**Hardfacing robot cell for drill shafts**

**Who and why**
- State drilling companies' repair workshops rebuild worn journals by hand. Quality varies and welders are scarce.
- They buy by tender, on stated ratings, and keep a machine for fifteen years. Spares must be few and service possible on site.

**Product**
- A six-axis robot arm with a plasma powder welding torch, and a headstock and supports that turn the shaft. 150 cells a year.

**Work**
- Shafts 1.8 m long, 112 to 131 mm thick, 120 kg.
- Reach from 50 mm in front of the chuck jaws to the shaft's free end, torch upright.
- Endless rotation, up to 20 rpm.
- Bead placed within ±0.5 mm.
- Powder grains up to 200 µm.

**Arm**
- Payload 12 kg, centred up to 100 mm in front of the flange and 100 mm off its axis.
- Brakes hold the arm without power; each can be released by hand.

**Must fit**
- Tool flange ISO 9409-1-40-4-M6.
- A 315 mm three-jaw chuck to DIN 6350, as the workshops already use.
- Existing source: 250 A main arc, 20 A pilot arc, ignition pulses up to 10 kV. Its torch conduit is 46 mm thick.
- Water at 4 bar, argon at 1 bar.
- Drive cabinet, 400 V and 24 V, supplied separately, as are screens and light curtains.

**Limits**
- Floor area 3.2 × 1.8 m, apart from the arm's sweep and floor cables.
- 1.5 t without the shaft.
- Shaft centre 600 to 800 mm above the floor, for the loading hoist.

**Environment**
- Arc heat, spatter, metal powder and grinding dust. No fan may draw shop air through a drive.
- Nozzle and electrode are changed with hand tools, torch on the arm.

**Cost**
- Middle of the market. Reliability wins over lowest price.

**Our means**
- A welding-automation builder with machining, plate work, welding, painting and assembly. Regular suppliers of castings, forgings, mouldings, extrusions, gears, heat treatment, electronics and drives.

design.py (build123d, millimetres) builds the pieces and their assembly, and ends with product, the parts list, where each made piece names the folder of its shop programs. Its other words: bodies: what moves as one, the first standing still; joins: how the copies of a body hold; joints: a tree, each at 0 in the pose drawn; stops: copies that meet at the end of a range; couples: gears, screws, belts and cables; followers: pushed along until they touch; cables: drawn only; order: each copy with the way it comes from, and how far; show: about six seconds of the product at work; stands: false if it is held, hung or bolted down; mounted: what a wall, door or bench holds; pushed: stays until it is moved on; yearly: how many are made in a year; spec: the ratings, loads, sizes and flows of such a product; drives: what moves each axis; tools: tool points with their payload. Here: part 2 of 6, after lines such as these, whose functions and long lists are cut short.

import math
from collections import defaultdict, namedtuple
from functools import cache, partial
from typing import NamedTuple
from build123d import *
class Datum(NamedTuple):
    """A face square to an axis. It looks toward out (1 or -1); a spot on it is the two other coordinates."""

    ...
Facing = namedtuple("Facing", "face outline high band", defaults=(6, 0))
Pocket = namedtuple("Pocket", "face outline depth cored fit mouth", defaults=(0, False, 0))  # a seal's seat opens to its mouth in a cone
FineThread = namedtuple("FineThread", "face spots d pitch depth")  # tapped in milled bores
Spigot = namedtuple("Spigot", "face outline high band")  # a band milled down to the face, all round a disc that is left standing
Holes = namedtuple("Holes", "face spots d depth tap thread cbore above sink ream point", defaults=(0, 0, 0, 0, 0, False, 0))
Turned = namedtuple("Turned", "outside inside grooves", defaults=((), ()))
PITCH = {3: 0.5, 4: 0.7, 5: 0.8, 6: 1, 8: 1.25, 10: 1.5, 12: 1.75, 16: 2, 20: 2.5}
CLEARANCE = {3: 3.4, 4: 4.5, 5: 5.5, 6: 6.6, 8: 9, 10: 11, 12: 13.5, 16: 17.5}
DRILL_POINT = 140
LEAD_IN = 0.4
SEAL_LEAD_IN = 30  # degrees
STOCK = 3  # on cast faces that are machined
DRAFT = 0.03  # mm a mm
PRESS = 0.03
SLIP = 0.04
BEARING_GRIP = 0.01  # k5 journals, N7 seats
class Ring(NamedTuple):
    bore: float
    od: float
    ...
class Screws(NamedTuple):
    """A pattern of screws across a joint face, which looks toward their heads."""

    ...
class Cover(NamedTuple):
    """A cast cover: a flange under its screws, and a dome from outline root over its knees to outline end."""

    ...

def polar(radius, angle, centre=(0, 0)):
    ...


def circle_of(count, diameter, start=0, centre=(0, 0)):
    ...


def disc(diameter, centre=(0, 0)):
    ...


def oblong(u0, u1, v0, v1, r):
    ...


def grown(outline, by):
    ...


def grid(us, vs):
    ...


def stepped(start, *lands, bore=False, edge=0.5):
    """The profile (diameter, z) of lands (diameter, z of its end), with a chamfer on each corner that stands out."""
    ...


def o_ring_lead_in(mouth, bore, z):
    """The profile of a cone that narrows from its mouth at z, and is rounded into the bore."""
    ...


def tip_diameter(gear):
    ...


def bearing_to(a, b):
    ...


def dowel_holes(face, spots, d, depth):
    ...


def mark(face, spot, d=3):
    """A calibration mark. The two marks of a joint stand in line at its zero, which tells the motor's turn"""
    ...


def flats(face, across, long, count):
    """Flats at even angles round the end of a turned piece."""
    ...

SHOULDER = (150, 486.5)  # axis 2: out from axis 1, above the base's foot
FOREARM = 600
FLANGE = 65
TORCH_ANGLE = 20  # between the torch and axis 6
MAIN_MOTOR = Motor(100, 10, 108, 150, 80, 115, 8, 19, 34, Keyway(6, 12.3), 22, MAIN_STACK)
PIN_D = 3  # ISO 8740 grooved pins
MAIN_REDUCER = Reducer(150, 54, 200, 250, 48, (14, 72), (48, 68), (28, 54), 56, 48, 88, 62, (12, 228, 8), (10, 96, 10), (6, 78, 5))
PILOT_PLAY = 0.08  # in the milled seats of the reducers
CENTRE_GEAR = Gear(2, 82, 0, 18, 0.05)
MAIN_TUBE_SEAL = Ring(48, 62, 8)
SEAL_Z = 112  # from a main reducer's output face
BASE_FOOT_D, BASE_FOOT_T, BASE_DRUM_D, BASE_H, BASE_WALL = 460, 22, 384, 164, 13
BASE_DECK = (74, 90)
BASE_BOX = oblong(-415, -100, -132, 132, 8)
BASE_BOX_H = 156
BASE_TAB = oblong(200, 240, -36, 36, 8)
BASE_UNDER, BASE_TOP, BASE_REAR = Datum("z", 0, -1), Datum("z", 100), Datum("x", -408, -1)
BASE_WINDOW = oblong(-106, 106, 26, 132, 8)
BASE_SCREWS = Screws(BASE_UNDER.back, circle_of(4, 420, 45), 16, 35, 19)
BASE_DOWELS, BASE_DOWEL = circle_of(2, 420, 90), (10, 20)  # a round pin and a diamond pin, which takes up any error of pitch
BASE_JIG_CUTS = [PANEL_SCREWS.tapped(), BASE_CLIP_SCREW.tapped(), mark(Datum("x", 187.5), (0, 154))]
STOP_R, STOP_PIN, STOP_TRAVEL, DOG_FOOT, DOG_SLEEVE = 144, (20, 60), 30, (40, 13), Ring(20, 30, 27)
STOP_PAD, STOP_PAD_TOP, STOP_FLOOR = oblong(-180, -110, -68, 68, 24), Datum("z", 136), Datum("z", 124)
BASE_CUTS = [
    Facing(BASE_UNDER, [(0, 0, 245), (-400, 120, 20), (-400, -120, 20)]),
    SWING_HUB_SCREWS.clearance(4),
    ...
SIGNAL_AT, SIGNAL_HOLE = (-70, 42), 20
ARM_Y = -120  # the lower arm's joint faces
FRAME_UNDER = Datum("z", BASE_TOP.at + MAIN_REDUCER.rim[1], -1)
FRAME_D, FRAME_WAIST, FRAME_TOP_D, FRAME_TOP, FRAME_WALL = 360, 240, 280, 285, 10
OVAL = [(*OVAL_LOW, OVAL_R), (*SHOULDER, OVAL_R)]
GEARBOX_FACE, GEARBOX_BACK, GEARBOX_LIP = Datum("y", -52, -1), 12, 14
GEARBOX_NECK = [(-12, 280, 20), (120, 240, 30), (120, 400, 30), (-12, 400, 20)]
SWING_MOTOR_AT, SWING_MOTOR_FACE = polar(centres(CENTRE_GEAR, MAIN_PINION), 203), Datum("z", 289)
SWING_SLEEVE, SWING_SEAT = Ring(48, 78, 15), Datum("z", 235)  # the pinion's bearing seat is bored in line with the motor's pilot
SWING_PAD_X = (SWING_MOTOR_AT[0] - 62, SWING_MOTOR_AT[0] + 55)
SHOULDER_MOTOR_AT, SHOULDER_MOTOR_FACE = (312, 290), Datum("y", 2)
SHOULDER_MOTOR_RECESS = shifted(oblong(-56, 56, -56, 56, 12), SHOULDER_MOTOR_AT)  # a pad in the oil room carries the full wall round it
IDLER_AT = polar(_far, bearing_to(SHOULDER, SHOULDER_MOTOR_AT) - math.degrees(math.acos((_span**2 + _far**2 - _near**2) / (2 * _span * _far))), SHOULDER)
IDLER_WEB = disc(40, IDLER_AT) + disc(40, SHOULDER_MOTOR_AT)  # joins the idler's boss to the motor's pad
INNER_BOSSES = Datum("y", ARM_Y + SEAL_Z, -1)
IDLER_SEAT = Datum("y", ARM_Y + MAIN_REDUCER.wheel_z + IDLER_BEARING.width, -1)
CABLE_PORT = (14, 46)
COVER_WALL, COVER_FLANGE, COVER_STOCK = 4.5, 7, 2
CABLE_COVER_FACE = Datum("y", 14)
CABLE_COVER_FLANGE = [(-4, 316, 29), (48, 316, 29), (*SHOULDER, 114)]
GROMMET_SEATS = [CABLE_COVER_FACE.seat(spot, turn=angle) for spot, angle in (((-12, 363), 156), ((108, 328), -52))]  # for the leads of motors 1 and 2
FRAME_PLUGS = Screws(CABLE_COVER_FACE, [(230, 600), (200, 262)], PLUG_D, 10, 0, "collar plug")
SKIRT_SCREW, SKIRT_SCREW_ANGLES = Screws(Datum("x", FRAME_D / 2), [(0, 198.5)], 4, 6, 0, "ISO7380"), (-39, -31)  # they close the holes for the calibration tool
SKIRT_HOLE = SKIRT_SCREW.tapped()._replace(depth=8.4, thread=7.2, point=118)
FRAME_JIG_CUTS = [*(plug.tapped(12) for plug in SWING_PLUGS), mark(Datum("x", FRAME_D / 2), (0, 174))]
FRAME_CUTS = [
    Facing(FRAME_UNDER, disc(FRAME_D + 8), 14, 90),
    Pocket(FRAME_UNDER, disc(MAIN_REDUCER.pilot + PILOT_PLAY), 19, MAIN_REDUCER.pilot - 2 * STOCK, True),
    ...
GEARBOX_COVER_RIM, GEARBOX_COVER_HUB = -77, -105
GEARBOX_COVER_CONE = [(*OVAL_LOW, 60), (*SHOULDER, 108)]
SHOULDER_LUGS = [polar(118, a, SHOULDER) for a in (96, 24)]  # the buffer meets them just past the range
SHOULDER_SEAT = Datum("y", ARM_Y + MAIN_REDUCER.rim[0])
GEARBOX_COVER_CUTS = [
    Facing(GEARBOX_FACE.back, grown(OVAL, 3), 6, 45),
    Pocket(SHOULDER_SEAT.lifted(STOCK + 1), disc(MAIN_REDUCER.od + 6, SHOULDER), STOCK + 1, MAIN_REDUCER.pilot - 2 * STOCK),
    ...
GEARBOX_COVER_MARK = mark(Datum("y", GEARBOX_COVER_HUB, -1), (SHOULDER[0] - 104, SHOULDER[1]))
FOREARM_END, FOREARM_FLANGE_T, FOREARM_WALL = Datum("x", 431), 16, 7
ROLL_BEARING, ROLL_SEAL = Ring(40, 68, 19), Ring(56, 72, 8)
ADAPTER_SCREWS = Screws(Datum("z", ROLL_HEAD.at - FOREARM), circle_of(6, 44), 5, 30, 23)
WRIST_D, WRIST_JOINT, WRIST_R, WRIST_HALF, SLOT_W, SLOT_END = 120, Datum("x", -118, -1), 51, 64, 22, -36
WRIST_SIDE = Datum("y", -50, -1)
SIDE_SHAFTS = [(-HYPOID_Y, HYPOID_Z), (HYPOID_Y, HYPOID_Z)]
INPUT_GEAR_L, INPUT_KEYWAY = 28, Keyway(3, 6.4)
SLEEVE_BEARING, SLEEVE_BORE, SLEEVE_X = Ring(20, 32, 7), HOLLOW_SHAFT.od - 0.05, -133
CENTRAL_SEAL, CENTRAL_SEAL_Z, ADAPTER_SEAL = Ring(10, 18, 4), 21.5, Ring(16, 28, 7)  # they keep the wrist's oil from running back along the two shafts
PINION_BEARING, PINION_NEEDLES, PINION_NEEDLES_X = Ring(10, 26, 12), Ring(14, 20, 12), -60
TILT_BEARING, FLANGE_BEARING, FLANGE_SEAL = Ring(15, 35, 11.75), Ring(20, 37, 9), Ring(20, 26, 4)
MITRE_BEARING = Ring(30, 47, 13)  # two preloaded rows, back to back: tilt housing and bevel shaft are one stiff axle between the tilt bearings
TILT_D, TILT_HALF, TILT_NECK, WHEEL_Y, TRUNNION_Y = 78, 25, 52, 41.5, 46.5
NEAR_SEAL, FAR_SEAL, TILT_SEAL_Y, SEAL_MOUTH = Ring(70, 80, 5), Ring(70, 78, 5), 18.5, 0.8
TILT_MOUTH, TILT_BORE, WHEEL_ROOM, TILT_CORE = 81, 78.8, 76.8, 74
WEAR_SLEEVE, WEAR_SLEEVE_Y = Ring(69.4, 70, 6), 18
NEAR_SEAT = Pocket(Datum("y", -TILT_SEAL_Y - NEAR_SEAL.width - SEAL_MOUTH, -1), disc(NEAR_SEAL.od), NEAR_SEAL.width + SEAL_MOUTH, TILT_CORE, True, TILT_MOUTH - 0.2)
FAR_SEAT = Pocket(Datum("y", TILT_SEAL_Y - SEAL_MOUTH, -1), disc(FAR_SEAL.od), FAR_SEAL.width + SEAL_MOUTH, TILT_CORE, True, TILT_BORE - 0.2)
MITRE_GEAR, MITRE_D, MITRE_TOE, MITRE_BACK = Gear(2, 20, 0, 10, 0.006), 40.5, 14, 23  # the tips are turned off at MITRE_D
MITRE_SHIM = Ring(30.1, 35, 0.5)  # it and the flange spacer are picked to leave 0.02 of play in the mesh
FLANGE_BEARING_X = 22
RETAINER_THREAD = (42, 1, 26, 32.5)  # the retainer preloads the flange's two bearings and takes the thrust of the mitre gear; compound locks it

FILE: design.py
# A ring nut clamps each pinion's bearing on a shim, which sets the pinion's mounting distance; compound locks it
PINION_SPACER, PINION_SHIM = Ring(10.1, 14, 4), Ring(19, 25.9, 0.5)
INPUT_FLOOR, PINION_BEARING_X = WRIST_JOINT.lifted(-25), WRIST_JOINT.at + INPUT_GEAR_L + PINION_SPACER.width
NUT_TAPS, NUT_FLOOR = FineThread(INPUT_FLOOR, SIDE_SHAFTS, 30, 1, 6.8), INPUT_FLOOR.lifted(-8.5)
PINION_SHOULDER = Datum("x", PINION_BEARING_X + PINION_BEARING.width + PINION_SHIM.width, -1)
NUT_THREAD = (NUT_TAPS.d, NUT_TAPS.pitch, INPUT_FLOOR.at, INPUT_FLOOR.at + 5)
PINION_NUT = Turned(
    stepped(INPUT_FLOOR.at, (NUT_TAPS.d, NUT_THREAD[3]), (28.6, PINION_BEARING_X), edge=0.7),
    stepped(INPUT_FLOOR.at, (17, PINION_BEARING_X - 1), (21.4, PINION_BEARING_X), bore=True, edge=0.2),
)
PINION_NUT_HOLES = Holes(Datum("z", INPUT_FLOOR.at, -1), circle_of(4, 23), 3, 3)  # for a pin spanner
# No pilot: both side shafts lie below the middle, and the wrist is slid up on its screws until both input meshes are snug
WRIST_SCREWS = Screws(WRIST_JOINT, [polar(53, a) for a in (40, 140, 245, 295)], 5, 20, 9)
WRIST_COVER_SCREWS = Screws(WRIST_SIDE, circle_of(6, 90), 4, 16, 7)
WRIST_PLUG = Screws(Datum("z", 44), [(-98, -28)], 8, 8, 0, "collar plug")
WHEEL_SCREWS = Screws(Datum("z", WHEEL_Y), circle_of(6, 40), 4, 8, 4, "ISO10642")
WHEEL_DOWELS = circle_of(2, 40, 30)  # two diamond pins, whose lands take the torque; the spigot centres the wheel
WHEEL_SHIM = Ring(20.3, TILT_NECK, 0.5)  # cut from strip graded in steps of 0.01; each wheel has its own, which sets the play of that mesh alone
TILT_SHIM = Ring(29, 34.9, 0.5)  # picked for the preload
TILT_FLOOR = TRUNNION_Y + TILT_BEARING.width + TILT_SHIM.width
FORK_CUTS = [
    Facing(WRIST_JOINT, disc(WRIST_D + 6), 6, 45),
    Pocket(WRIST_JOINT, [(*SIDE_SHAFTS[0], 20), (*SIDE_SHAFTS[1], 20), (20, 12, 20), (-20, 12, 20)], INPUT_FLOOR.at - WRIST_JOINT.at),
    *[Pocket(INPUT_FLOOR, disc(NUT_TAPS.d - NUT_TAPS.pitch, at), NUT_FLOOR.at - INPUT_FLOOR.at, 0, True) for at in SIDE_SHAFTS],
    *[Pocket(NUT_FLOOR, disc(PINION_BEARING.seat, at), PINION_SHOULDER.at - NUT_FLOOR.at, 0, True) for at in SIDE_SHAFTS],
    NUT_TAPS,
    dowel_holes(PINION_SHOULDER, SIDE_SHAFTS, PINION_NEEDLES.od, PINION_NEEDLES_X + PINION_NEEDLES.width - PINION_SHOULDER.at),
    Holes(PINION_SHOULDER, SIDE_SHAFTS, 15, 48),
    WRIST_SCREWS.tapped(),
    Facing(WRIST_SIDE, disc(2 * WRIST_R + 2), 16, 20),
    Pocket(WRIST_SIDE, disc(TILT_MOUTH), NEAR_SEAT.face.at - WRIST_SIDE.at, TILT_CORE, True),
    NEAR_SEAT,
    Pocket(NEAR_SEAT.face.lifted(-NEAR_SEAT.depth), disc(TILT_BORE), FAR_SEAT.face.at + TILT_SEAL_Y, TILT_CORE),
    FAR_SEAT,
    Pocket(FAR_SEAT.face.lifted(-FAR_SEAT.depth), disc(WHEEL_ROOM), TRUNNION_Y - TILT_SEAL_Y - FAR_SEAL.width),
    Pocket(Datum("y", TRUNNION_Y, -1), disc(TILT_BEARING.seat), TILT_FLOOR - TRUNNION_Y, 0, True),
    Pocket(Datum("y", TILT_FLOOR, -1), disc(29), 1),
    WRIST_COVER_SCREWS.tapped(),
    *[Pocket(Datum("z", way * (WRIST_R + 2), way), oblong(SLOT_END, WRIST_R + 12, -SLOT_W / 2, SLOT_W / 2, 9), WRIST_R + 2.5) for way in (1, -1)],
    WRIST_PLUG.tapped()._replace(cbore=16, above=14, depth=26),
]
ADAPTER_X = FOREARM_END.at + 1.5 - FOREARM
ADAPTER = Turned(
    [(86, ADAPTER_X), (88, ADAPTER_X + 1), (88, -160, 12), (WRIST_D, -134, 12), (WRIST_D, WRIST_JOINT.at - 0.5), (WRIST_D - 1, WRIST_JOINT.at)],
    stepped(ADAPTER_X, (ROLL_SEAL.bore, ADAPTER_SCREWS.face.at), (24, SLEEVE_X - 9), (ADAPTER_SEAL.od, SLEEVE_X + 1), (SLEEVE_BEARING.seat, SLEEVE_X + 8), (92, WRIST_JOINT.at), bore=True),
)
ADAPTER_CUTS = [ADAPTER_SCREWS.clearance(17), WRIST_SCREWS._replace(face=Datum("z", WRIST_JOINT.at, -1)).clearance(30)]
ADAPTER_MARK, FORK_MARK, TILT_MARK = mark(Datum("y", 44), (0, -165), 2), mark(Datum("z", WRIST_R), (0, -15)), mark(Datum("y", TILT_D / 2), (0, 7))
WRIST_COVER = Turned(
    [(TILT_MOUTH - 1, TRUNNION_Y), (TILT_MOUTH - SLIP, TRUNNION_Y + 0.5), (TILT_MOUTH - SLIP, -WRIST_SIDE.at), (100, -WRIST_SIDE.at), (100, 56, 4), (80, WRIST_HALF, 4), (74, WRIST_HALF)],
    [(TILT_BEARING.od + 1, TRUNNION_Y), (TILT_BEARING.seat, TRUNNION_Y + 0.5), (TILT_BEARING.seat, TILT_FLOOR), (29, TILT_FLOOR), (29, 60), (0, 60)],
)
WRIST_COVER_CUTS = [WRIST_COVER_SCREWS._replace(face=Datum("z", -WRIST_SIDE.at)).clearance(8)]
NECK_END, SLEEVE_LAND = MITRE_BACK + MITRE_BEARING.width, WEAR_SLEEVE.bore + 2 * PRESS
TILT_HOUSING = Turned(
    stepped(-NECK_END, (TILT_NECK, -TILT_HALF), (SLEEVE_LAND, -WEAR_SLEEVE_Y), (TILT_D, WEAR_SLEEVE_Y), (SLEEVE_LAND, TILT_HALF), (TILT_NECK, WHEEL_Y), (20 - SLIP, TRUNNION_Y), (TILT_BEARING.journal, 57.5), edge=0.3),
    [(MITRE_BEARING.od + 1, -NECK_END), (MITRE_BEARING.seat, 0.5 - NECK_END), (MITRE_BEARING.seat, -MITRE_BACK), (43, -MITRE_BACK), (43, -8), (0, -8)],
)
TILT_REAR, RETAINER_BORE = Datum("x", -TILT_D / 2, -1), RETAINER_THREAD[0] - RETAINER_THREAD[1]
TILT_THREAD = Pocket(TILT_REAR, disc(RETAINER_THREAD[0]), TILT_D / 2 + 1 - RETAINER_THREAD[2])
TILT_HOUSING_CUTS = [
    WHEEL_SCREWS.tapped(),
    dowel_holes(WHEEL_SCREWS.face, WHEEL_DOWELS, 4, 5),
    Pocket(TILT_REAR, disc(RETAINER_BORE), TILT_D / 2 - 10),
    Pocket(Datum("x", -10, -1), disc(FLANGE_BEARING.od + 2), FLANGE_BEARING_X + 10),
    Pocket(Datum("x", FLANGE_BEARING_X, -1), disc(FLANGE_BEARING.seat), FLANGE_BEARING.width, 0, True),
    Pocket(Datum("x", TILT_D / 2), disc(FLANGE_SEAL.od), 9, 0, True),
]
RETAINER = Turned(
    [(40, MITRE_BACK), (RETAINER_BORE - SLIP, MITRE_BACK + 0.5), (RETAINER_BORE - SLIP, RETAINER_THREAD[2]), (RETAINER_THREAD[0], RETAINER_THREAD[2] + 0.5), (RETAINER_THREAD[0], RETAINER_THREAD[3]), (32, 35.3), (20, 37.4)],
    [*stepped(MITRE_BACK, (FLANGE_BEARING.seat, MITRE_BACK + FLANGE_BEARING.width), (32, 32.6), bore=True, edge=0.3)[:-2], (32, 32.6), (22, 32.6), (22, 34), (0, 34)],
)
RETAINER_HOLES = Holes(Datum("z", 37.4), circle_of(2, 14), 3, 1.8)  # for a pin spanner
MITRE_BORE, MITRE_SQUARE = 16, 13  # both shafts end in a square with round corners, tight in its gear
MITRE_SCREW = Screws(Datum("z", MITRE_TOE + 5, -1), [(0, 0)], 5, 16, 5, "ISO10642")
BEVEL_SHAFT = Turned(stepped(MITRE_SCREW.face.at, (MITRE_BORE + BEARING_GRIP, NECK_END), (MITRE_SHIM.od, NECK_END + 0.5), (TILT_NECK, WHEEL_Y), (20 - SLIP, TRUNNION_Y), (TILT_BEARING.journal, 57.5)))
BEVEL_SHAFT_CUTS = [WHEEL_SCREWS.tapped(5), MITRE_SCREW.tapped(), *flats(MITRE_SCREW.face, MITRE_SQUARE, NECK_END - 0.2 - MITRE_SCREW.face.at, 4)]
FLANGE_D, FLANGE_T, FLANGE_RECESS, FLANGE_CIRCLE = 50, 10, 25, 40  # ISO 9409-1-40-4-M6
SEAL_TRACK = (28, 42)
FLANGE_END, FLANGE_SCREW = Datum("z", -26.5, -1), Screws(Datum("z", -27), [(0, 0)], 5, 80, 74)
FLANGE_SHAFT = Turned(
    stepped(FLANGE_END.at, (MITRE_BORE + BEARING_GRIP, -MITRE_TOE), (FLANGE_BEARING.journal, 52.5), (30, FLANGE - FLANGE_T), (FLANGE_D, FLANGE)),
    stepped(FLANGE_END.at, (CLEARANCE[5], FLANGE_SCREW.face.at + FLANGE_SCREW.grip), (10, FLANGE - 6), (FLANGE_RECESS, FLANGE), bore=True, edge=0),
)
FLANGE_MARK = mark(Datum("y", FLANGE_D / 2), (0, FLANGE - FLANGE_T / 2))  # in the middle of the fork's slot at zero
TOOL_SCREWS = Screws(Datum("z", FLANGE), circle_of(4, FLANGE_CIRCLE, 45), 6, 12, 4)
TOOL_DOWEL = [(0, -FLANGE_CIRCLE / 2)]
FLANGE_SHAFT_CUTS = [TOOL_SCREWS.tapped(FLANGE_T), dowel_holes(TOOL_SCREWS.face, TOOL_DOWEL, 6, FLANGE_T + 1), *flats(FLANGE_END, MITRE_SQUARE, -FLANGE_END.at - MITRE_TOE - 0.2, 4)]

# ---------------------------------------------------------------- torch; its origin is the middle of its clamp

TORCH_AT = (161, -8, -80)  # from the tool flange, with the torch upright
TOOL_DISC_T, BRACKET_T, CLAMP_H, TORCH_D, TORCH_TIP = 10, 15, 32, 36, -254
CLAMP_HALF, CLAMP_T, CLAMP_GAP = 32, 25, 0.5
TOOL_DISC = Turned(stepped(FLANGE - 4, (FLANGE_RECESS - 0.12, FLANGE), (70, FLANGE + TOOL_DISC_T)))
# The bracket is screwed and dowelled to the disc from behind, so no weld stands in the way of the flange screws
BRACKET_FOOT, BRACKET_ROOT = Datum("z", FLANGE + TOOL_DISC_T, -1), (26, -16)
BRACKET_FOOT_SCREWS, BRACKET_DOWELS = Screws(BRACKET_FOOT, grid((0,), (2, 20)), 6, 16, 3.7), grid((0,), (-7.5, 11))
TOOL_DISC_CUTS = [
    TOOL_SCREWS.clearance(7),
    dowel_holes(BRACKET_FOOT.back, TOOL_DOWEL, 6, TOOL_DISC_T + 1),
    dowel_holes(BRACKET_FOOT.back, BRACKET_DOWELS, 4, 4.5),
    BRACKET_FOOT_SCREWS.clearance(11),
]
BRACKET_ARM = [(89, -96), (TORCH_AT[0] - CLAMP_HALF, -96), (TORCH_AT[0] - CLAMP_HALF, -64), (112, -64)]  # out and up from the tool flange, with the torch upright
BRACKET = [*((y, BRACKET_FOOT.at) for y in BRACKET_ROOT), *(polar(out, TORCH_ANGLE, polar(high, TORCH_ANGLE - 90, (0, FLANGE))) for out, high in BRACKET_ARM)]
BRACKET_CUTS = [Facing(BRACKET_FOOT, oblong(-20, 20, -30, 40, 19), 3), BRACKET_FOOT_SCREWS.tapped(), dowel_holes(BRACKET_FOOT, BRACKET_DOWELS, 4, 4)]
CLAMP_SCREWS = Screws(Datum("y", CLAMP_GAP, -1), grid((-25, 25), (-8, 8)), 5, 30, 20)
CLAMP_CUTS = [Pocket(Datum("z", CLAMP_H / 2), disc(TORCH_D), CLAMP_H + 0.5)]
CLAMP_SEAT_CUTS = [CLAMP_SCREWS.tapped()]
CLAMP_CAP_CUTS = [CLAMP_SCREWS._replace(face=Datum("y", -CLAMP_GAP)).clearance(7)]
CONDUIT_D, CONDUIT_GRIP = 46, 0.6  # its end is pushed and cemented into the cuff, which takes the pull off the leads
CUFF = Turned([(39, CLAMP_H / 2), (40, CLAMP_H / 2 + 0.5), (54, 73), (54, 132), (52, 133)], stepped(CLAMP_H / 2, (TORCH_D - 0.08, 45), (28, 100), (CONDUIT_D - CONDUIT_GRIP, 133), bore=True))
HANDLE_WALL, HANDLE_Z = 4, (-161, 45)
HEAD_TOP, HEAD_COLLAR, NOZZLE_SEAT, NECK_BORE = Datum("z", -201), (-222, -209), -246, 24
TORCH_NECK = Turned(stepped(HEAD_COLLAR[1], (30, HANDLE_Z[0]), (TORCH_D - 2 * HANDLE_WALL + 0.08, -141)), stepped(HEAD_COLLAR[1], (NECK_BORE, -141), bore=True))
# The neck's pins stand across the cathode loop, clear of its bare hose nipples
NECK_PINS, CUFF_PINS = ([Holes(Datum(axis, way * r, way), [(0, z)], PIN_D, deep) for way in (1, -1)] for axis, r, z, deep in (("y", TORCH_D / 2, -151, 7), ("x", 22, 35, 9)))
# With its two screws out, the head draws down out of the neck with its tubes and hose ends
NECK_TURN, NECK_SCREWS = -30, [Screws(Datum("x", way * NECK_BORE / 2, way), [(0, -205)], 3, 8, 3, "ISO7380") for way in (1, -1)]
CUP_THREAD, NOZZLE_THREAD = (30, 1, -229, -223.6), (12, 1, -233, -228)  # diameter, pitch, from, to
# The water runs round the nozzle's own waist, in a gallery between two O-rings
GALLERY_D, WAIST_D, GALLERY_Z, HEAD_BORE, NOSE_D, POWDER_RING = 15, 10.6, (-241, NOZZLE_THREAD[2]), 10, 26, Datum("z", -244.5, -1)
NOZZLE_RINGS = [((12.6, 1.5), -242.8, 2), ((8.4, 1), -221.5, 1.3)]  # O-ring, z and width of its groove
LOWER_LEAD_IN, UPPER_LEAD_IN = o_ring_lead_in(15.8, GALLERY_D, POWDER_RING.at), o_ring_lead_in(11, HEAD_BORE, -224.5)
TORCH_HEAD = Turned(
    stepped(NOZZLE_SEAT, (NOSE_D, CUP_THREAD[2]), (CUP_THREAD[0], HEAD_COLLAR[0]), (40, HEAD_COLLAR[1]), (NECK_BORE - 0.1, HEAD_TOP.at), edge=0.3),
    [(23.6, NOZZLE_SEAT), (23.6, POWDER_RING.at), *LOWER_LEAD_IN, (GALLERY_D, GALLERY_Z[1])]
    + [(NOZZLE_THREAD[0], GALLERY_Z[1]), (NOZZLE_THREAD[0], -226), (11, -226), *UPPER_LEAD_IN, (HEAD_BORE, HEAD_TOP.at)],
    [(28.4, CUP_THREAD[3], HEAD_COLLAR[0]), (36, -216.5, -214)],
)
PORT_R = 8.4
WATER_PORTS, (PLASMA_PORT, SHIELD_PORT) = circle_of(2, 2 * PORT_R, 30), grid((0,), (PORT_R, -PORT_R))
TORCH_PORTS, TORCH_TUBE, TUBE_FLOOR = [*WATER_PORTS, PLASMA_PORT, SHIELD_PORT], Ring(3, 4, 67), HEAD_TOP.lifted(-6)
TUBE_SLEEVE, NIPPLE_SOCKET, NIPPLE_L = Ring(TORCH_TUBE.od, 5, 56), 5, 12
POWDER_PORTS = Screws(Datum("y", -16, -1), grid((-5, 5), (-216.5,)), 5, 4, 0)
GAS_PLUG = Screws(Datum("y", 17), [(0, -217)], 4, 5, 0, "socket plug")  # closes the cross hole of the plasma gas
TORCH_HEAD_CUTS = [
    Holes(TUBE_FLOOR, TORCH_PORTS, 3.2, 0, cbore=TORCH_TUBE.od + 0.1, above=HEAD_TOP.at - TUBE_FLOOR.at),
    *[Holes(TUBE_FLOOR, spots, 3.2, TUBE_FLOOR.at - z) for spots, z in ((WATER_PORTS, -236.4), ([PLASMA_PORT], -217), ([SHIELD_PORT], -231))],
    Holes(Datum("y", -NOSE_D / 2, -1), [(0, -230.4)], 2.5, 4.5),
    GAS_PLUG.tapped()._replace(depth=13, thread=6.5, cbore=6, above=4),
    Holes(POWDER_RING, [(x, -8.9) for x, _ in POWDER_PORTS.spots], 3, 28),
    POWDER_PORTS.tapped()._replace(depth=8, thread=5.5, cbore=9, above=5),
]
NECK_SCREW_HOLES = [screws.tapped()._replace(depth=10, thread=8.5) for screws in NECK_SCREWS]
NOZZLE = Turned(
    [(13, TORCH_TIP), (24, -250.5), (24, -247.2), (NOSE_D, -247.2), (NOSE_D, NOZZLE_SEAT), (GALLERY_D - 0.06, NOZZLE_SEAT)]
    + stepped(NOZZLE_SEAT, (GALLERY_D - 0.06, GALLERY_Z[0]), (NOZZLE_THREAD[0], NOZZLE_THREAD[3]), (HEAD_BORE - 0.06, -219.5), edge=0.3)[2:],
    [(12, TORCH_TIP), (3, TORCH_TIP + 2.7), (3, -248), (6, -248), (6, -219.5)],
    [(WAIST_D, *GALLERY_Z), *[(size[0], z - wide / 2, z + wide / 2) for size, z, wide in NOZZLE_RINGS]],
)
NOZZLE_FLATS = flats(Datum("z", TORCH_TIP, -1), 21, 6.6, 2)
POWDER_BORE, POWDER_ANGLE, POWDER_FOCUS = 1.5, 30, 8
GAS_CUP = Turned([(28, TORCH_TIP), (34, -246), (34, -222.5), (33, -222)], [(25, TORCH_TIP), (29, -249), (29, -233), (CUP_THREAD[0], -233), (CUP_THREAD[0], -222)])
# The tungsten slides in a copper holder that a loop of tube cools. A key through the neck frees it; with the nozzle off it comes
# out at the front, and is set to a gauge again after grinding, until it is 10 shorter
TUNGSTEN_D, TUNGSTEN_Z, HOLDER_NOSE, HOLDER_Z, LOOP_Z, LOOP_LEG = 3.2, (-248.5, -182), 6.5, (-213, -197, -174), -177.5, 8
CATHODE_HOLDER = Turned(stepped(HOLDER_Z[0], (HOLDER_NOSE - SLIP, HOLDER_Z[1]), (10, HOLDER_Z[2]), edge=0.3))
CATHODE_SCREW = Screws(Datum("x", -5, -1), [(0, -194)], 3, 4, TUNGSTEN_D / 2 - 1, "ISO4026")
HOLDER_SLOT = Pocket(Datum("z", HOLDER_Z[2]), [(x, 0, TORCH_TUBE.od / 2 + 0.05) for x in (-7, 7)], HOLDER_Z[2] - LOOP_Z + TORCH_TUBE.od / 2)
HOLDER_HOLES = [Holes(Datum("z", HOLDER_Z[0], -1), [(0, 0)], TUNGSTEN_D + 0.1, 31.5), CATHODE_SCREW.tapped(10)]
NECK_HOLES = [*(screws.clearance() for screws in NECK_SCREWS), Holes(Datum("x", -15, -1), CATHODE_SCREW.spots, 4, 4)]

# ---------------------------------------------------------------- deck and stands; z runs from the deck's top

DECK = oblong(-1640, 1250, -1070, 420, 20)
DECK_TOP = Datum("z", 0)
DECK_BOND_SCREW = Screws(DECK_TOP, [(-1300, -470)], 8, 16, 4)
ANCHORS = grid((-1580, -700, 1190), (-1030, 370))  # for M20 floor anchors
FOOT_T, FOOT_WASHER = 20, Ring(17, 30, 3)
WORK_Y, WORK_Z = -715, 693
TRACK_X, TRACK_GAUGE, TRACK_SECTION, TRACK_PLAY = (-1055, 1015), 450, (30, 8), 1
TRACK_STOP, TRACK_STOP_INSET = (50, 50, 30), 12  # the rollers meet the stops, and their brackets pass outside
PEDESTAL_FOOT_D, PEDESTAL_TOP_D, PEDESTAL_TOP_T, PEDESTAL_TUBE = 650, 500, 28, (300, 300, 10, 20)  # tubes: width, depth, wall, corner
PEDESTAL_WINDOW = 100  # for the clamps of the mill
PEDESTAL_SCREWS = Screws(DECK_TOP, circle_of(6, 540, 30), 16, 40, FOOT_T)
PEDESTAL_TOP_CUTS = [  # cut on the welded pedestal; the holes are blind, and stop short of the seam
    Facing(BASE_SCREWS.face, disc(PEDESTAL_TOP_D + 4), 3),
    BASE_SCREWS.tapped()._replace(depth=23.5),
    dowel_holes(BASE_SCREWS.face, BASE_DOWELS, BASE_DOWEL[0], BASE_DOWEL[1] / 2),
]
COLUMN_AT, COLUMN_H, COLUMN_TUBE, COLUMN_FOOT, COLUMN_TOP_T = (1140, 200), 855, (100, 100, 5, 10), oblong(-97, 97, -115, 115, 8), 12
COLUMN_TOP = oblong(-60, 60, -85, 85, 6)
COLUMN_SCREWS = Screws(DECK_TOP, grid((-62, 62), (-85, 85)), 16, 40, FOOT_T)
FEEDER_SCREWS = Screws(Datum("z", COLUMN_H, -1), grid((-40, 40), (-70, 70)), 8, 25, COLUMN_TOP_T)
RISER_AT, RISER_H, RISER_TUBE, RISER_FOOT = (-1207, WORK_Y), 363, (200, 350, 8, 16), oblong(-133, 133, -208, 208, 16)
RISER_SCREWS = Screws(DECK_TOP, grid((-108, 108), (-188, 188)), 16, 40, FOOT_T)
RISER_TOP_T = 23  # faced after welding
HAND_HOLE = Pocket(Datum("z", RISER_H - RISER_TOP_T), oblong(-112, -80, -140, 140, 11), 95)  # to the headstock's screws

# ---------------------------------------------------------------- headstock; its origin is the middle of the reducer's output face

HEAD_X, HEAD_FRONT, HEAD_BACK = -1085, Datum("x", -38), Datum("x", -208, -1)

HEAD_FOOT, HEAD_FOOT_T = Datum("z", RISER_H - WORK_Z, -1), 22
HEAD = [(-160, HEAD_FOOT.at + 4, 10), (160, HEAD_FOOT.at + 4, 10), (125, 137, 45), (-125, 137, 45)]
HEAD_SEAT, HEAD_MOTOR_FACE, HEAD_MOTOR_AT = Datum("x", -MAIN_REDUCER.rim[1]), Datum("x", ARM_Y - SHOULDER_MOTOR_FACE.at, -1), (90, -48)
HEAD_SHIELD, SHIELD_T = [(0, -250, 62), (118, -90, 40), (118, 130, 40), (-118, 130, 40), (-118, -90, 40)], 8
SHIELD_SCREWS = Screws(HEAD_FRONT, [*grid((-144, 144), (-90, 60, 130)), (0, 155), (-45, -275), (45, -275)], 8, 20, SHIELD_T)
HEAD_CASE_SCREWS = Screws(HEAD_SEAT, circle_of(*MAIN_REDUCER.case_screws[:2], 15), 8, 35, 20)
HEAD_MOTOR_SCREWS = Screws(HEAD_MOTOR_FACE, circle_of(4, MAIN_MOTOR.circle, 45, HEAD_MOTOR_AT), 8, 20, MAIN_MOTOR.flange)
BRUSH_SCREWS = Screws(HEAD_MOTOR_FACE, [(-30, 40), (-30, -40)], 6, 16, 8)
HEAD_SCREWS = Screws(HEAD_FOOT, grid((-172, -72), (-120, 120)), 12, 40, RISER_TOP_T)
HEAD_DOWELS = grid((-122,), (-120, 120))
HEAD_BULGE, HEAD_BULGE_L, HEAD_BAND = [(-30, -13, 153), (30, -13, 153)], 131, oblong(-173, 173, -81, 54, 5)
HEAD_EARS, HEAD_EARS_L, FOOT_RELIEF = oblong(-166, 166, 140, 180, 6), 48, oblong(-94, 94, HEAD_FOOT.at - 20, HEAD_FOOT.at + 6, 3)
HEAD_SCALLOPS = [Pocket(HEAD_FRONT, disc(28, spot), 14) for spot in grid((-175, 175), (-102, 102))]
INDEX_BLOCK, INDEX_AT = (40, 40, 28), (-157, 28)  # it carries the spindle's calibration mark
INDEX_SCREWS = Screws(HEAD_FRONT.lifted(SHIELD_T), grid((-148,), (18, 38)), 6, 25, 18)
BOND_SCREW = Screws(HEAD_FRONT, [(155, -160)], 8, 16, 4)
BACK_PLATE, BACK_PLATE_T = [(-154, HEAD_FOOT.at + 11, 10), (154, HEAD_FOOT.at + 11, 10), (125, 137, 40), (-125, 137, 40)], 5
BACK_PLATE_SCREWS = Screws(HEAD_BACK, grid((-156, 156), (-290, -140)) + grid((-100, 100), (168,)), 6, 16, BACK_PLATE_T)
HOOD_FACE = HEAD_BACK.lifted(BACK_PLATE_T)
HOOD_ROOT, HOOD_END = oblong(-100, 152, -112, 142, 20), oblong(-93, 145, -105, 45, 20)
HOOD_SCREWS = Screws(HOOD_FACE, grid((-60, 110), (-119, 149)), 5, 12, COVER_FLANGE, "ISO10642")
TERMINAL_BOX, TERMINAL_BOX_H = oblong(-100, 100, -254, -150, 8), 195
TERMINAL_SIDE, TERMINAL_WALL = Datum("y", 100), 3
TERMINAL_HOLES = [(d, (HOOD_FACE.at - x, -202)) for d, x in ((25, 55), (SIGNAL_HOLE, 100), (32, 150))]  # motor, resolver, weld return
TERMINAL_SCREWS = Screws(HOOD_FACE, grid((-112, 112), (-235, -169)), 5, 12, 6)
HEAD_HOUSING_FACES = [Facing(HEAD_BACK, grown(HEAD, 4), 6, 34), Facing(HEAD_FRONT, oblong(-186, 186, HEAD_FOOT.at - 10, 186, 14))]
HEAD_HOUSING_CUTS = [
    BACK_PLATE_SCREWS.tapped(),
    Facing(HEAD_MOTOR_FACE, oblong(34, 146, -104, 8, 12), 4),
    Facing(HEAD_MOTOR_FACE, disc(126), 4),
    Pocket(HEAD_MOTOR_FACE, disc(MAIN_MOTOR.pilot, HEAD_MOTOR_AT), 4, 0, True),
    Pocket(HEAD_MOTOR_FACE.lifted(-4), disc(46, HEAD_MOTOR_AT), 31.5),
    Pocket(HEAD_MOTOR_FACE.lifted(-35.5), disc(30, HEAD_MOTOR_AT), 6),
    HEAD_MOTOR_SCREWS.tapped(),
    BRUSH_SCREWS.tapped(10),
    Pocket(HEAD_FRONT, disc(MAIN_REDUCER.od + 6), HEAD_FRONT.at - HEAD_SEAT.at, MAIN_REDUCER.pilot - 2 * STOCK),
    Pocket(HEAD_SEAT, disc(MAIN_REDUCER.pilot + PILOT_PLAY), 6, MAIN_REDUCER.pilot - 2 * STOCK, True),
    Pocket(Datum("x", -SEAL_Z), disc(MAIN_TUBE_SEAL.od), MAIN_TUBE_SEAL.width, 52, True),
    HEAD_CASE_SCREWS.tapped(),
    *HEAD_SCALLOPS,
    SHIELD_SCREWS.tapped(15),
    BOND_SCREW.tapped(),
    Facing(HEAD_FOOT, oblong(-220, -26, -180, 180, 4), 8),
    HEAD_SCREWS.tapped(HEAD_FOOT_T),
    dowel_holes(HEAD_FOOT, HEAD_DOWELS, 10, 11),
]
HEAD_PLUGS = Screws(HEAD_MOTOR_FACE.lifted(-1), [(0, 82), (0, -82)], 10, 10, 0, "socket plug")  # fill and drain
HEAD_PLUG_CUTS = [HEAD_PLUGS.tapped(9)]
BACK_PLATE_CUTS = [HOOD_SCREWS.tapped(BACK_PLATE_T), TERMINAL_SCREWS.tapped(BACK_PLATE_T)]
MOTOR_HOOD = Cover(HOOD_SCREWS, grown(HOOD_ROOT, 15), HOOD_ROOT, HOOD_END, high=236, edge=12, knees=[(grown(HOOD_ROOT, -4), 123)])
FACEPLATE_D, FACEPLATE_T, CHUCK_D, CHUCK_T, JAW_H = 420, 25, 315, 78, 58
# The faceplate is centred by an insulating disc on the reducer's spigot, and its screws are sleeved: no weld current finds the bearings
ISOLATOR, SCREW_SLEEVE, SLEEVE_COLLAR, FACEPLATE_WASHER = Ring(MAIN_REDUCER.spigot, 160, 5), Ring(10.2, 12.8, 13), Ring(10.2, 21.5, 2), Ring(10.5, 20, 2)
FACEPLATE_BACK, RETURN_SEAT, ISOLATOR_PLAY = Datum("x", 1, -1), 10, 0.12
FACEPLATE_SCREWS = Screws(Datum("x", 0), circle_of(*MAIN_REDUCER.hub_screws[:2]), 10, 35, 19)
SLEEVE_SEAT = FACEPLATE_SCREWS.face.lifted(FACEPLATE_SCREWS.grip - FACEPLATE_WASHER.width - SLEEVE_COLLAR.width)
SLEEVE_HOLES = Holes(SLEEVE_SEAT, FACEPLATE_SCREWS.spots, 13, SLEEVE_SEAT.at + 1, cbore=22, above=15)
CHUCK_RECESS, REGISTER_H = (260, 5), 4  # DIN 6350, size 315
CHUCK_SCREWS = Screws(Datum("x", FACEPLATE_T), circle_of(3, 286, 50), 16, 80, 58)
RETURN_THREAD = (20, 2.5, RETURN_SEAT + 4, FACEPLATE_T + REGISTER_H)
FACEPLATE_DOWELS = circle_of(4, 370, 45) + circle_of(8, 200)  # for fixtures
FACEPLATE_FACES = [
    Facing(FACEPLATE_BACK, disc(FACEPLATE_D + 6), 2),
    Pocket(FACEPLATE_BACK, disc(ISOLATOR.od), ISOLATOR.width - FACEPLATE_BACK.at, 0, True),
    Pocket(Datum("x", ISOLATOR.width, -1), disc(60), RETURN_SEAT - ISOLATOR.width),
    Facing(CHUCK_SCREWS.face.lifted(REGISTER_H), disc(CHUCK_RECESS[0] + 4), 2),
    Spigot(CHUCK_SCREWS.face, disc(CHUCK_RECESS[0] - SLIP), REGISTER_H + 1, 84),
    Spigot(Datum("x", 0.5), disc(FACEPLATE_D), FACEPLATE_T, 3),  # too large for the lathe, so it is milled all over
]
FACEPLATE_BLANK = Datum("x", 30)
FACEPLATE_HOLES = [
    dowel_holes(FACEPLATE_BLANK, FACEPLATE_DOWELS, 6, FACEPLATE_BLANK.at + 1),
    *[Screws(FACEPLATE_BLANK, spots, d, 0, 0).tapped(FACEPLATE_BLANK.at) for spots, d in ((CHUCK_SCREWS.spots, CHUCK_SCREWS.d), (circle_of(12, 370), 12), ([(0, 0)], RETURN_THREAD[0]))],
]
RETURN_ROD = Turned(stepped(-165, (30, RETURN_SEAT), (RETURN_THREAD[0], RETURN_THREAD[3]), edge=1.6), (), [(16.6, RETURN_SEAT, RETURN_THREAD[2])])
WORK_D = 112
WORK = [(120, FACEPLATE_T + 10), (120, 465), (WORK_D, 512), (WORK_D, 1307), (128, 1337), (128, 1599), (131, 1601), (131, 1839), (125, 1842)]
PIPE_STAND_X = 160

# ---------------------------------------------------------------- steady; its origin is on the deck, under the shaft

STEADY_X, CARRIAGE_HALF, CARRIAGE_Z, STEADY_T = 461, 174, (78, 157), 8
ROLLER_FACE = Datum("y", (TRACK_GAUGE + TRACK_SECTION[0]) / 2 + TRACK_PLAY)  # the brackets reach down beside the tracks and guide the carriage
CARRIAGE_END = ROLLER_FACE.lifted(STEADY_T)
ROLLER_D, ROLLER_W = 40, 20
ROLLERS = grid((-100, 100), (TRACK_SECTION[1] + ROLLER_D / 2,))
STEADY_RUN = TRACK_X[1] - STEADY_X - ROLLERS[-1][0] - ROLLER_D / 2  # until the rollers meet the stops
ROLLER_BRACKET = [(-22, 3), (22, 3), (64, CARRIAGE_Z[0]), (64, 100), (-64, 100), (-64, CARRIAGE_Z[0])]
BRACKET_SCREWS = Screws(CARRIAGE_END, grid((-56, 56), (88,)), 6, 16, STEADY_T)
ROLLER_BRACKET_CUTS = [Holes(CARRIAGE_END, [(0, ROLLERS[0][1])], 12.2, STEADY_T + 1), BRACKET_SCREWS.tapped(STEADY_T)]
CARRIAGE_END_SCREWS = BRACKET_SCREWS._replace(spots=[(x + u, z) for x, _ in ROLLERS for u, z in BRACKET_SCREWS.spots])
CARRIAGE_TOP_T = 12
CARRIAGE_TOP = Datum("z", CARRIAGE_Z[1] + CARRIAGE_TOP_T)
STEADY_FLANGE_D, STEADY_FLANGE_T = 310, 12
STEADY_SCREWS = Screws(CARRIAGE_TOP, circle_of(6, 270), 12, 20, STEADY_FLANGE_T)
POST_FOOT = CARRIAGE_TOP.at + STEADY_FLANGE_T
LIFT_THREAD = (80, 4, 285, 345)
STEADY_POST = Turned(stepped(POST_FOOT, (110, 312), (136, LIFT_THREAD[3]), edge=2), stepped(POST_FOOT, (LIFT_THREAD[0] + 4, LIFT_THREAD[2]), (LIFT_THREAD[0], LIFT_THREAD[3]), bore=True, edge=0))
POST_OIL_HOLE, POST_HOLE_ANGLES = Holes(Datum("y", -68, -1), [(0, 328)], 8, 32), range(0, 360, 60)
LIFT_SCREW = Turned(stepped(270, (LIFT_THREAD[0], 365), (116, 438), edge=2.6), (), [(74.6, 357, 365)])
GUSSET = [(55, POST_FOOT), (140, POST_FOOT), (140, POST_FOOT + 8), (63, 300), (55, 300)]
CRADLE_HALF, CRADLE_Z = (92, 135), (438, 564)
CRADLE_NOTCHES = (-100, -60, -20, 20, 60, 100)  # for the axles of loose rollers
CATCH_ROLLER, CATCH_AXLE, NOTCH_R = (108, 180), (20, 220), 10.5  # diameter and length of roller and axle
# The lock screw draws a shoe up the slanted end of a tube. The shoe moves out and squeezes the near track against the roller
# brackets, so nothing lifts: 5 N m on the handwheel gives 1.7 kN across the track, and holds 500 N along it
LOCK_AT, LOCK_THREAD, HANDWHEEL_Z, HANDWHEEL_BORE, HANDWHEEL_PIN_Z = (0, -196), (12, PITCH[12], 10, 60), 265, 10, 5
SHOE_D, LOCK_BORE, LOCK_TOP, WEDGE_Z, WEDGE_ANGLE, SHOE_FOOT = 35, 15, 210, 36, 55, Datum("z", 2.5, -1)
SHOE_JAW = Datum("y", (TRACK_SECTION[0] - TRACK_GAUGE) / 2 - TRACK_PLAY - LOCK_AT[1], -1)
SHOE_FLAT = Pocket(SHOE_FOOT, oblong(-20, 20, SHOE_JAW.at - 13, SHOE_JAW.at, 6), TRACK_SECTION[1])
SHOE_THREAD = Screws(SHOE_FOOT, [(0, 0)], LOCK_THREAD[0], 0, 0).tapped(43)
SHOE_DROP = LOCK_THREAD[1] / math.sin(math.radians(WEDGE_ANGLE))  # down the slant, for one turn of the handwheel
LOCK_BOSS = Turned(stepped(CARRIAGE_TOP.at, (80, CARRIAGE_TOP.at + 10), (52, LOCK_TOP), edge=1), stepped(CARRIAGE_TOP.at, (LOCK_BORE, LOCK_TOP), bore=True))
HANDWHEEL_PIN = Holes(Datum("x", 14), [(0, HANDWHEEL_Z + HANDWHEEL_PIN_Z)], PIN_D, 29)
LOCK_SCREW = Turned(stepped(LOCK_THREAD[2], (LOCK_THREAD[0], LOCK_TOP), (24, HANDWHEEL_Z), (HANDWHEEL_BORE - SLIP, HANDWHEEL_Z + 20), edge=1.2))


# ---------------------------------------------------------------- features


def band(face, outline, lift=0):
    """The closed wire of an outline on a face."""
    if len(outline) == 1:
        return Wire.make_circle(outline[0][2], Plane(face._replace(out=1).seat(outline[0], lift * face.out)))
    normals = [bearing_to(a, b) - math.degrees(math.acos((a[2] - b[2]) / math.dist(a[:2], b[:2]))) for a, b in zip(outline, outline[1:] + outline[:1])]
    edges = []
    for k, corner in enumerate(outline):
        after, start = outline[(k + 1) % len(outline)], normals[k - 1]
        arc = [face.point(polar(corner[2], start + (normals[k] - start) % 360 * share, corner), lift) for share in (0, 0.5, 1)]
        edges += [Edge.make_three_point_arc(*arc), Edge.make_line(arc[2], face.point(polar(after[2], normals[k], after), lift))]
    return Wire(edges)


def prism(face, outline, high, start=0):
    return Solid.extrude(Face(band(face, outline, start)), face.way * (high - start))


def boss(face, outline, high, edge=0, draft=DRAFT, top=None, below=0):
    """A drafted extrusion whose far edge is rounded; below draws it to the other side of the face as well."""
    wires = [band(face, grown(outline, -draft * below), -below)] * bool(below) + [band(face, outline), band(face, top or grown(outline, -draft * high), high)]
    solid = Solid.make_loft(wires, ruled=True)
    return solid.fillet(edge, solid.faces().sort_by(Axis((0, 0, 0), face.way))[-1].edges()) if edge else solid


def blend(solid, radius):
    """Adds a solid to the part being built, and rounds the corner where the two meet."""
    add(solid)
    fillet(edges(Select.NEW), radius)


def section_edges(points):
    """Edges in the XZ plane through (diameter, z); a third number rounds that corner."""
    corners = [Vector(p[0] / 2, 0, p[1]) for p in points]
    edges, here = [], corners[0]
    for k, corner in enumerate(corners[1:], 1):
        if len(points[k]) == 3:
            back, on = (corners[k - 1] - corner).normalized(), (corners[k + 1] - corner).normalized()
            half, radius = math.radians(back.get_angle(on) / 2), points[k][2]
            first, last = corner + back * (radius / math.tan(half)), corner + on * (radius / math.tan(half))
            edges += [Edge.make_line(here, first), Edge.make_three_point_arc(first, corner + (back + on).normalized() * (radius / math.sin(half) - radius), last)]
            here = last
        else:
            edges.append(Edge.make_line(here, corner))
            here = corner
    return edges


def spun(points):
    """A closed profile (diameter, z), revolved about z."""
    return Solid.revolve(Face(Wire(section_edges([*points, points[0]]))), 360, Axis.Z)


def tube(bore, od, z0, z1):
    return spun([(bore, z0), (od, z0), (od, z1), (bore, z1)])


def turn(blank):
    """Revolves a turned piece in the part being built, and cuts its grooves."""
    z0, z1, inside = blank.outside[0][1], blank.outside[-1][1], list(blank.inside)
    back = [(0, z1)] * (not inside or inside[-1][1] < z1) + inside[::-1] + [(0, z0)] * (not inside or inside[0][1] > z0)
    revolve(Face(Wire(section_edges([*blank.outside, *back, blank.outside[0]]))), Axis.Z)
    for root, start, end in blank.grooves:
        add(tube(root, root + 12, start, end), mode=Mode.SUBTRACT)


def hole_tool(holes):
    """What drill, tap, reamer, countersink and counterbore take away at one spot."""
    d, deep = (holes.d - 0.2, holes.depth + 1) if holes.ream else (holes.d, holes.depth)
    points = [(0, -deep - d / 2 / math.tan(math.radians((holes.point or DRILL_POINT) / 2))), (d, -deep)]
    if holes.tap or holes.ream:
        reach = min(holes.thread or holes.depth, deep - 0.1)
        points += [(d, -reach), (holes.tap or holes.d, -reach)]
    mouth = points[-1][0]
    if holes.sink:
        points += [(mouth, (mouth - holes.sink) / 2), (holes.sink + 2, 1)]
    elif holes.cbore:
        points += [(mouth, 0), (holes.cbore, 0), (holes.cbore, holes.above)]
    else:
        points += [(mouth, 1)]
    return spun([*dict.fromkeys(points), (0, points[-1][1])])


def machine(cuts):
    """Cuts faces, pockets and holes in the part being built."""
    for cut in cuts:
        if isinstance(cut, Facing):
            extrude(Face(band(cut.face, cut.outline)), cut.high, cut.face.way, mode=Mode.SUBTRACT, clean=False)
        elif isinstance(cut, Spigot):
            d = 2 * cut.outline[0][2]
            add(cut.face.seat(cut.outline[0]) * tube(d, d + 2 * cut.band, 0, cut.high), mode=Mode.SUBTRACT, clean=False)
        elif isinstance(cut, Pocket) and cut.fit:
            d = 2 * cut.outline[0][2]
            lead_in = [(d, (d - cut.mouth) / 2 / math.tan(math.radians(SEAL_LEAD_IN))), (cut.mouth, 0), (cut.mouth, 1)] if cut.mouth else [(d, -LEAD_IN), (d + 2 * LEAD_IN + 2, 1)]
            seat = spun([(0, -cut.depth), (d, -cut.depth), *lead_in, (0, 1)])
            add(cut.face.seat(cut.outline[0]) * seat, mode=Mode.SUBTRACT, clean=False)
        elif isinstance(cut, Pocket):
            extrude(Face(band(cut.face, cut.outline, 1)), cut.depth + 1, -cut.face.way, mode=Mode.SUBTRACT, clean=False)
        else:
            with Locations(*[cut.face.seat(spot) for spot in cut.spots]):
                add(tube(0, cut.d, -cut.depth, 1) if isinstance(cut, FineThread) else hole_tool(cut), mode=Mode.SUBTRACT, clean=False)


def flank(module, teeth, backlash):
    """Points (radius, half the tooth's angle in degrees) from root to tip, as a hob of 20 degrees leaves them."""
    pitch, pressure, corner = module * teeth / 2, math.radians(20), 0.3 * module
    base, thick = pitch * math.cos(pressure), math.pi * module / 4 - backlash / 2
    sunk = 1.25 * module - corner
    across = thick + sunk * math.tan(pressure) + corner / math.cos(pressure)
    points = []
    for lean in map(math.radians, (0, 40, 58, 70)):
        x, y = sunk * math.tan(lean) + corner * math.sin(lean), pitch - sunk - corner * math.cos(lean)
        points.append((math.hypot(x, y), (across + sunk * math.tan(lean)) / pitch - math.atan2(x, y)))
    low = max(points[-1][0], base)
    for share in (0.15, 0.4, 0.7, 1):
        radius = low + share * (pitch + 1.05 * module - low)
        angle = math.acos(base / radius)
        points.append((radius, thick / pitch + math.tan(pressure) - pressure - math.tan(angle) + angle))
    return [(radius, math.degrees(angle)) for radius, angle in points]


def hob(gear):
    """Cuts the tooth gaps in the part being built; one tooth points along x."""
    half = 180 / gear.teeth
    sides = [[Vector(*polar(r, half + way * (half - a)), gear.z0) for r, a in flank(gear.module, gear.teeth, gear.thinned * gear.module)] for way in (-1, 1)]
    beyond = Vector(*polar(tip_diameter(gear) / 2 + gear.module, half), gear.z0)
    gap = Face(Wire([Edge.make_spline(sides[0]), Edge.make_line(sides[0][-1], beyond), Edge.make_line(beyond, sides[1][-1]), Edge.make_spline(sides[1]), Edge.make_line(sides[1][0], sides[0][0])]))
    with PolarLocations(0, gear.teeth):
        add(Solid.extrude(gap, (0, 0, gear.z1 - gear.z0)), mode=Mode.SUBTRACT, clean=False)


def broach(keyway, length):
    Box(keyway.reach, keyway.width, length, align=(Align.MIN, Align.CENTER, Align.MIN), mode=Mode.SUBTRACT)


def hexagon(flats, z0, z1):
    return Solid.extrude(Face(Wire.make_polygon([(*spot, z0) for spot in circle_of(6, flats / math.cos(math.pi / 6))])), (0, 0, z1 - z0))


def square(side, r, centre=(0, 0)):
    return oblong(centre[0] - side / 2, centre[0] + side / 2, centre[1] - side / 2, centre[1] + side / 2, r)


LEVEL, ALONG, LEFT, RIGHT = Datum("z", 0), Datum("x", 0), Datum("y", 0), Datum("y", 0, -1)

# ---------------------------------------------------------------- castings of the arm: the skin as cast, the room of the cores, the machined piece


@cache
def base_skin():
    under = LEVEL.lifted(-STOCK)
    with BuildPart() as skin:
        add(boss(under, disc(BASE_FOOT_D), BASE_FOOT_T + STOCK, 4))
        blend(boss(under, disc(BASE_DRUM_D), BASE_H + STOCK, 5), 5)
        blend(boss(under, BASE_BOX, BASE_BOX_H + STOCK, 2.5, 0.02), 2)
        blend(boss(under, BASE_TAB, BASE_FOOT_T + STOCK + 6, 3), 2)
        add(boss(Datum("z", BASE_H, -1), disc(BASE_DRUM_D - 2 * BASE_WALL - 8), BASE_H - BASE_DECK[1], 8), mode=Mode.SUBTRACT)
        add(boss(Datum("z", BASE_DECK[1]), disc(MAIN_REDUCER.hub + 14), BASE_TOP.at + STOCK - BASE_DECK[1], draft=0.3))
        add(boss(Datum("z", BASE_DECK[1] - 1), STOP_PAD, STOP_PAD_TOP.at + 1 - BASE_DECK[1], 3))
    return skin.part


@cache
def base_room():
    with BuildPart() as room:
        add(prism(ALONG, grown(BASE_WINDOW, 13), -110, BASE_REAR.at + 18))
        add(prism(LEVEL, disc(BASE_DRUM_D - 8), BASE_H, BASE_DECK[0] - 8), mode=Mode.SUBTRACT)
        add(boss(LEVEL.lifted(-STOCK), disc(BASE_DRUM_D - 2 * BASE_WALL), BASE_DECK[0] + STOCK, 6))
        add(prism(ALONG, BASE_WINDOW, BASE_REAR.at + 20, BASE_REAR.at - 8))
        add(prism(BASE_REAR, oblong(-136, 136, -STOCK, BASE_BOX_H + 4, 1), 8))
        add(prism(LEVEL, disc(44), BASE_TOP.at + STOCK, BASE_DECK[0] - 1))
    return room.part


def casting(skin, room, cuts):
    with BuildPart() as piece:
        add(skin)
        add(room, mode=Mode.SUBTRACT, clean=False)
        machine(cuts)
    return piece.part


def make_base():
    return casting(base_skin(), base_room(), BASE_CUTS + BASE_JIG_CUTS)


def frame_dome(inset, floor):
    crown = FRAME_TOP - inset
    return spun([(0, floor), (FRAME_D - 2 * inset, floor), (FRAME_D - 2 * inset, FRAME_WAIST - inset / 2, 40 - inset), (FRAME_TOP_D - inset, crown - 5, 24 - inset), (0, crown)])


def frame_scoop(grow):
    """The hollow in the frame's shoulder that the gearbox cover lies in."""
    return boss(GEARBOX_FACE.lifted(-4 - grow), grown(OVAL, 5 + grow), 140, draft=-0.12)


@cache
def frame_skin():
    x, y = SWING_MOTOR_AT
    with BuildPart() as skin:
        add(frame_dome(0, FRAME_UNDER.at - STOCK))
        add(boss(RIGHT, oblong(*SWING_PAD_X, 215, SWING_MOTOR_FACE.at + 5, 14), 62 - y, 8, below=16))
        add(boss(RIGHT, GEARBOX_NECK, 46, below=GEARBOX_BACK - 1))
        add(frame_scoop(0) & prism(ALONG, oblong(-200, 0, 150, 300, 1), 200, x + 56), mode=Mode.SUBTRACT)
        add(boss(LEFT, OVAL, GEARBOX_BACK, 10, below=STOCK - GEARBOX_FACE.at))
        add(boss(RIGHT, disc(98, SHOULDER_MOTOR_AT), 50, 10))
        add(boss(RIGHT, square(104, 10, SHOULDER_MOTOR_AT), 19, 3, below=SHOULDER_MOTOR_FACE.at + STOCK))
        pad = LEFT.lifted(GEARBOX_BACK - 4)
        for outline in (grown(CABLE_COVER_FLANGE, -1), *(disc(28, spot) for spot in FRAME_PLUGS.spots)):
            add(boss(pad, outline, CABLE_COVER_FACE.at + 2 - pad.at))
        add(boss(pad, disc(44, IDLER_AT), 10, 4, 0.2))
    return skin.part


@cache
def frame_room():
    seal = Datum("z", BASE_TOP.at + SEAL_Z)
    duct = lambda d, low: Solid.make_loft([band(seal, disc(d), low), band(seal, disc(d), 18), band(LEVEL, disc(d + 8, CABLE_PORT), FRAME_TOP + 2)], ruled=True)
    with BuildPart() as room:
        add(frame_dome(FRAME_WALL, FRAME_UNDER.at + 17))
        add(frame_scoop(FRAME_WALL) & prism(ALONG, oblong(-200, 0, 150, 300, 1), 200, SWING_MOTOR_AT[0] + 46), mode=Mode.SUBTRACT)
        add(prism(RIGHT, grown(OVAL, 1), 60, -GEARBOX_BACK), mode=Mode.SUBTRACT)
        add(duct(76, 0), mode=Mode.SUBTRACT)
        add(prism(FRAME_UNDER.back, [(STOP_R, 0, 17), (FRAME_D / 2, 0, 12)], 60), mode=Mode.SUBTRACT)
        add(prism(SWING_MOTOR_FACE, square(104, 14, SWING_MOTOR_AT), 0, -23), mode=Mode.SUBTRACT)
        add(prism(SWING_SEAT, disc(SWING_SLEEVE.od, SWING_MOTOR_AT), FRAME_TOP - SWING_SEAT.at, -SWING_SLEEVE.width), mode=Mode.SUBTRACT)
        add(prism(SWING_SEAT, disc(SWING_SLEEVE.bore, SWING_MOTOR_AT), 36, -SWING_SLEEVE.width - 1))
        add(duct(54, -1))
        add(prism(FRAME_UNDER, disc(MAIN_REDUCER.pilot - 2 * STOCK), STOCK, -18))
    return room.part


@cache
def gearbox_room():
    lip = -GEARBOX_FACE.at - GEARBOX_LIP
    with BuildPart() as room:
        add(boss(Datum("y", -lip), grown(OVAL, -FRAME_WALL), lip + 1, 5, 0.01))
        for pad in (grown(SHOULDER_MOTOR_RECESS, FRAME_WALL), IDLER_WEB):
            add(boss(RIGHT.lifted(-2), pad, 12, draft=0.1), mode=Mode.SUBTRACT)
        add(prism(RIGHT, disc(tip_diameter(CENTRE_GEAR) + 6, IDLER_AT), lip - 1, 11))
        add(prism(RIGHT, disc(62, SHOULDER_MOTOR_AT), lip + 2, -GEARBOX_BACK - 1))
        add(prism(RIGHT, grown(OVAL, -28), STOCK - GEARBOX_FACE.at, lip - 1))
        add(boss(RIGHT.lifted(-2), disc(84, SHOULDER), 2 - INNER_BOSSES.at, draft=0.3), mode=Mode.SUBTRACT)
        add(boss(RIGHT.lifted(-2), disc(54, IDLER_AT), 4 - IDLER_SEAT.at, draft=0.42), mode=Mode.SUBTRACT)
        add(prism(LEFT, disc(54, SHOULDER), CABLE_COVER_FACE.at + 2, -12))
    return room.part


def make_frame():
    with BuildPart() as frame:
        add(frame_skin())
        add([frame_room(), gearbox_room()], mode=Mode.SUBTRACT, clean=False)
        machine(FRAME_CUTS + FRAME_JIG_CUTS)
        with Locations(*[Rot(0, 0, angle) for angle in SKIRT_SCREW_ANGLES]):
            machine([SKIRT_HOLE])
    return frame.part


@cache
def gearbox_cover_skin():
    joint, rim = GEARBOX_FACE.lifted(-STOCK), Datum("y", GEARBOX_COVER_RIM, -1)
    with BuildPart() as skin:
        add(boss(joint, grown(OVAL, -1.5), joint.at - rim.at, 7))
        blend(boss(rim.lifted(-1), grown(OVAL, -27), rim.at + 1 - GEARBOX_COVER_HUB, top=GEARBOX_COVER_CONE), 12)
        for spot in SHOULDER_LUGS:
            blend(boss(rim, disc(33, spot), rim.at - ARM_Y, 2), 2)
    return skin.part


@cache
def gearbox_cover_room():
    joint = GEARBOX_FACE.lifted(-STOCK)
    with BuildPart() as room:
        add(boss(joint, disc(MAIN_REDUCER.od + 16, SHOULDER), joint.at - SHOULDER_SEAT.at - STOCK, 3))
        add(boss(joint, grown(OVAL, -30), 13, 6, 0.2))
        add(boss(joint, disc(MAIN_REDUCER.pilot - 2 * STOCK + 2, SHOULDER), joint.at - GEARBOX_COVER_HUB))
        add(boss(joint, [(SHOULDER[0] - 45, 312, 36), (SHOULDER[0] + 45, 312, 36)], 26, 8, 0.3))
    return room.part


def make_gearbox_cover():
    return casting(gearbox_cover_skin(), gearbox_cover_room(), [*GEARBOX_COVER_CUTS, GEARBOX_COVER_MARK])


def cover_skin(cover):
    with BuildPart() as skin:
        add(boss(cover.face.lifted(-COVER_STOCK), cover.flange, COVER_FLANGE + COVER_STOCK, 1.5))
        blend(cover_shell(cover, 0), 2)
    return skin.part


def cover_shell(cover, inset=COVER_WALL):
    """The dome of a cover from outside, or the room under it."""
    stations = [(cover.root, -COVER_STOCK), *cover.knees, (cover.end, cover.high - inset)]
    shell = Solid.make_loft([band(cover.face, grown(outline, -inset), lift) for outline, lift in stations], ruled=True)
    return shell.fillet(cover.edge - inset, shell.faces().sort_by(Axis((0, 0, 0), cover.face.way))[-1].edges())


def grommet_notch():
    return boss(LEVEL.lifted(-COVER_STOCK), oblong(-16, 22, -12, 12, 6), 18, 4)


def cable_notches():
    under = CABLE_COVER_FACE.lifted(-COVER_STOCK)
    return [boss(under, oblong(CABLE_PORT[0] - 28, CABLE_PORT[0] + 32, 270, 306, 8), 68, 5), *[seat * grommet_notch() for seat in GROMMET_SEATS]]


def cast_cover(cover, notches=()):
    return casting(cover_skin(cover), [cover_shell(cover), *notches], cover.cuts)
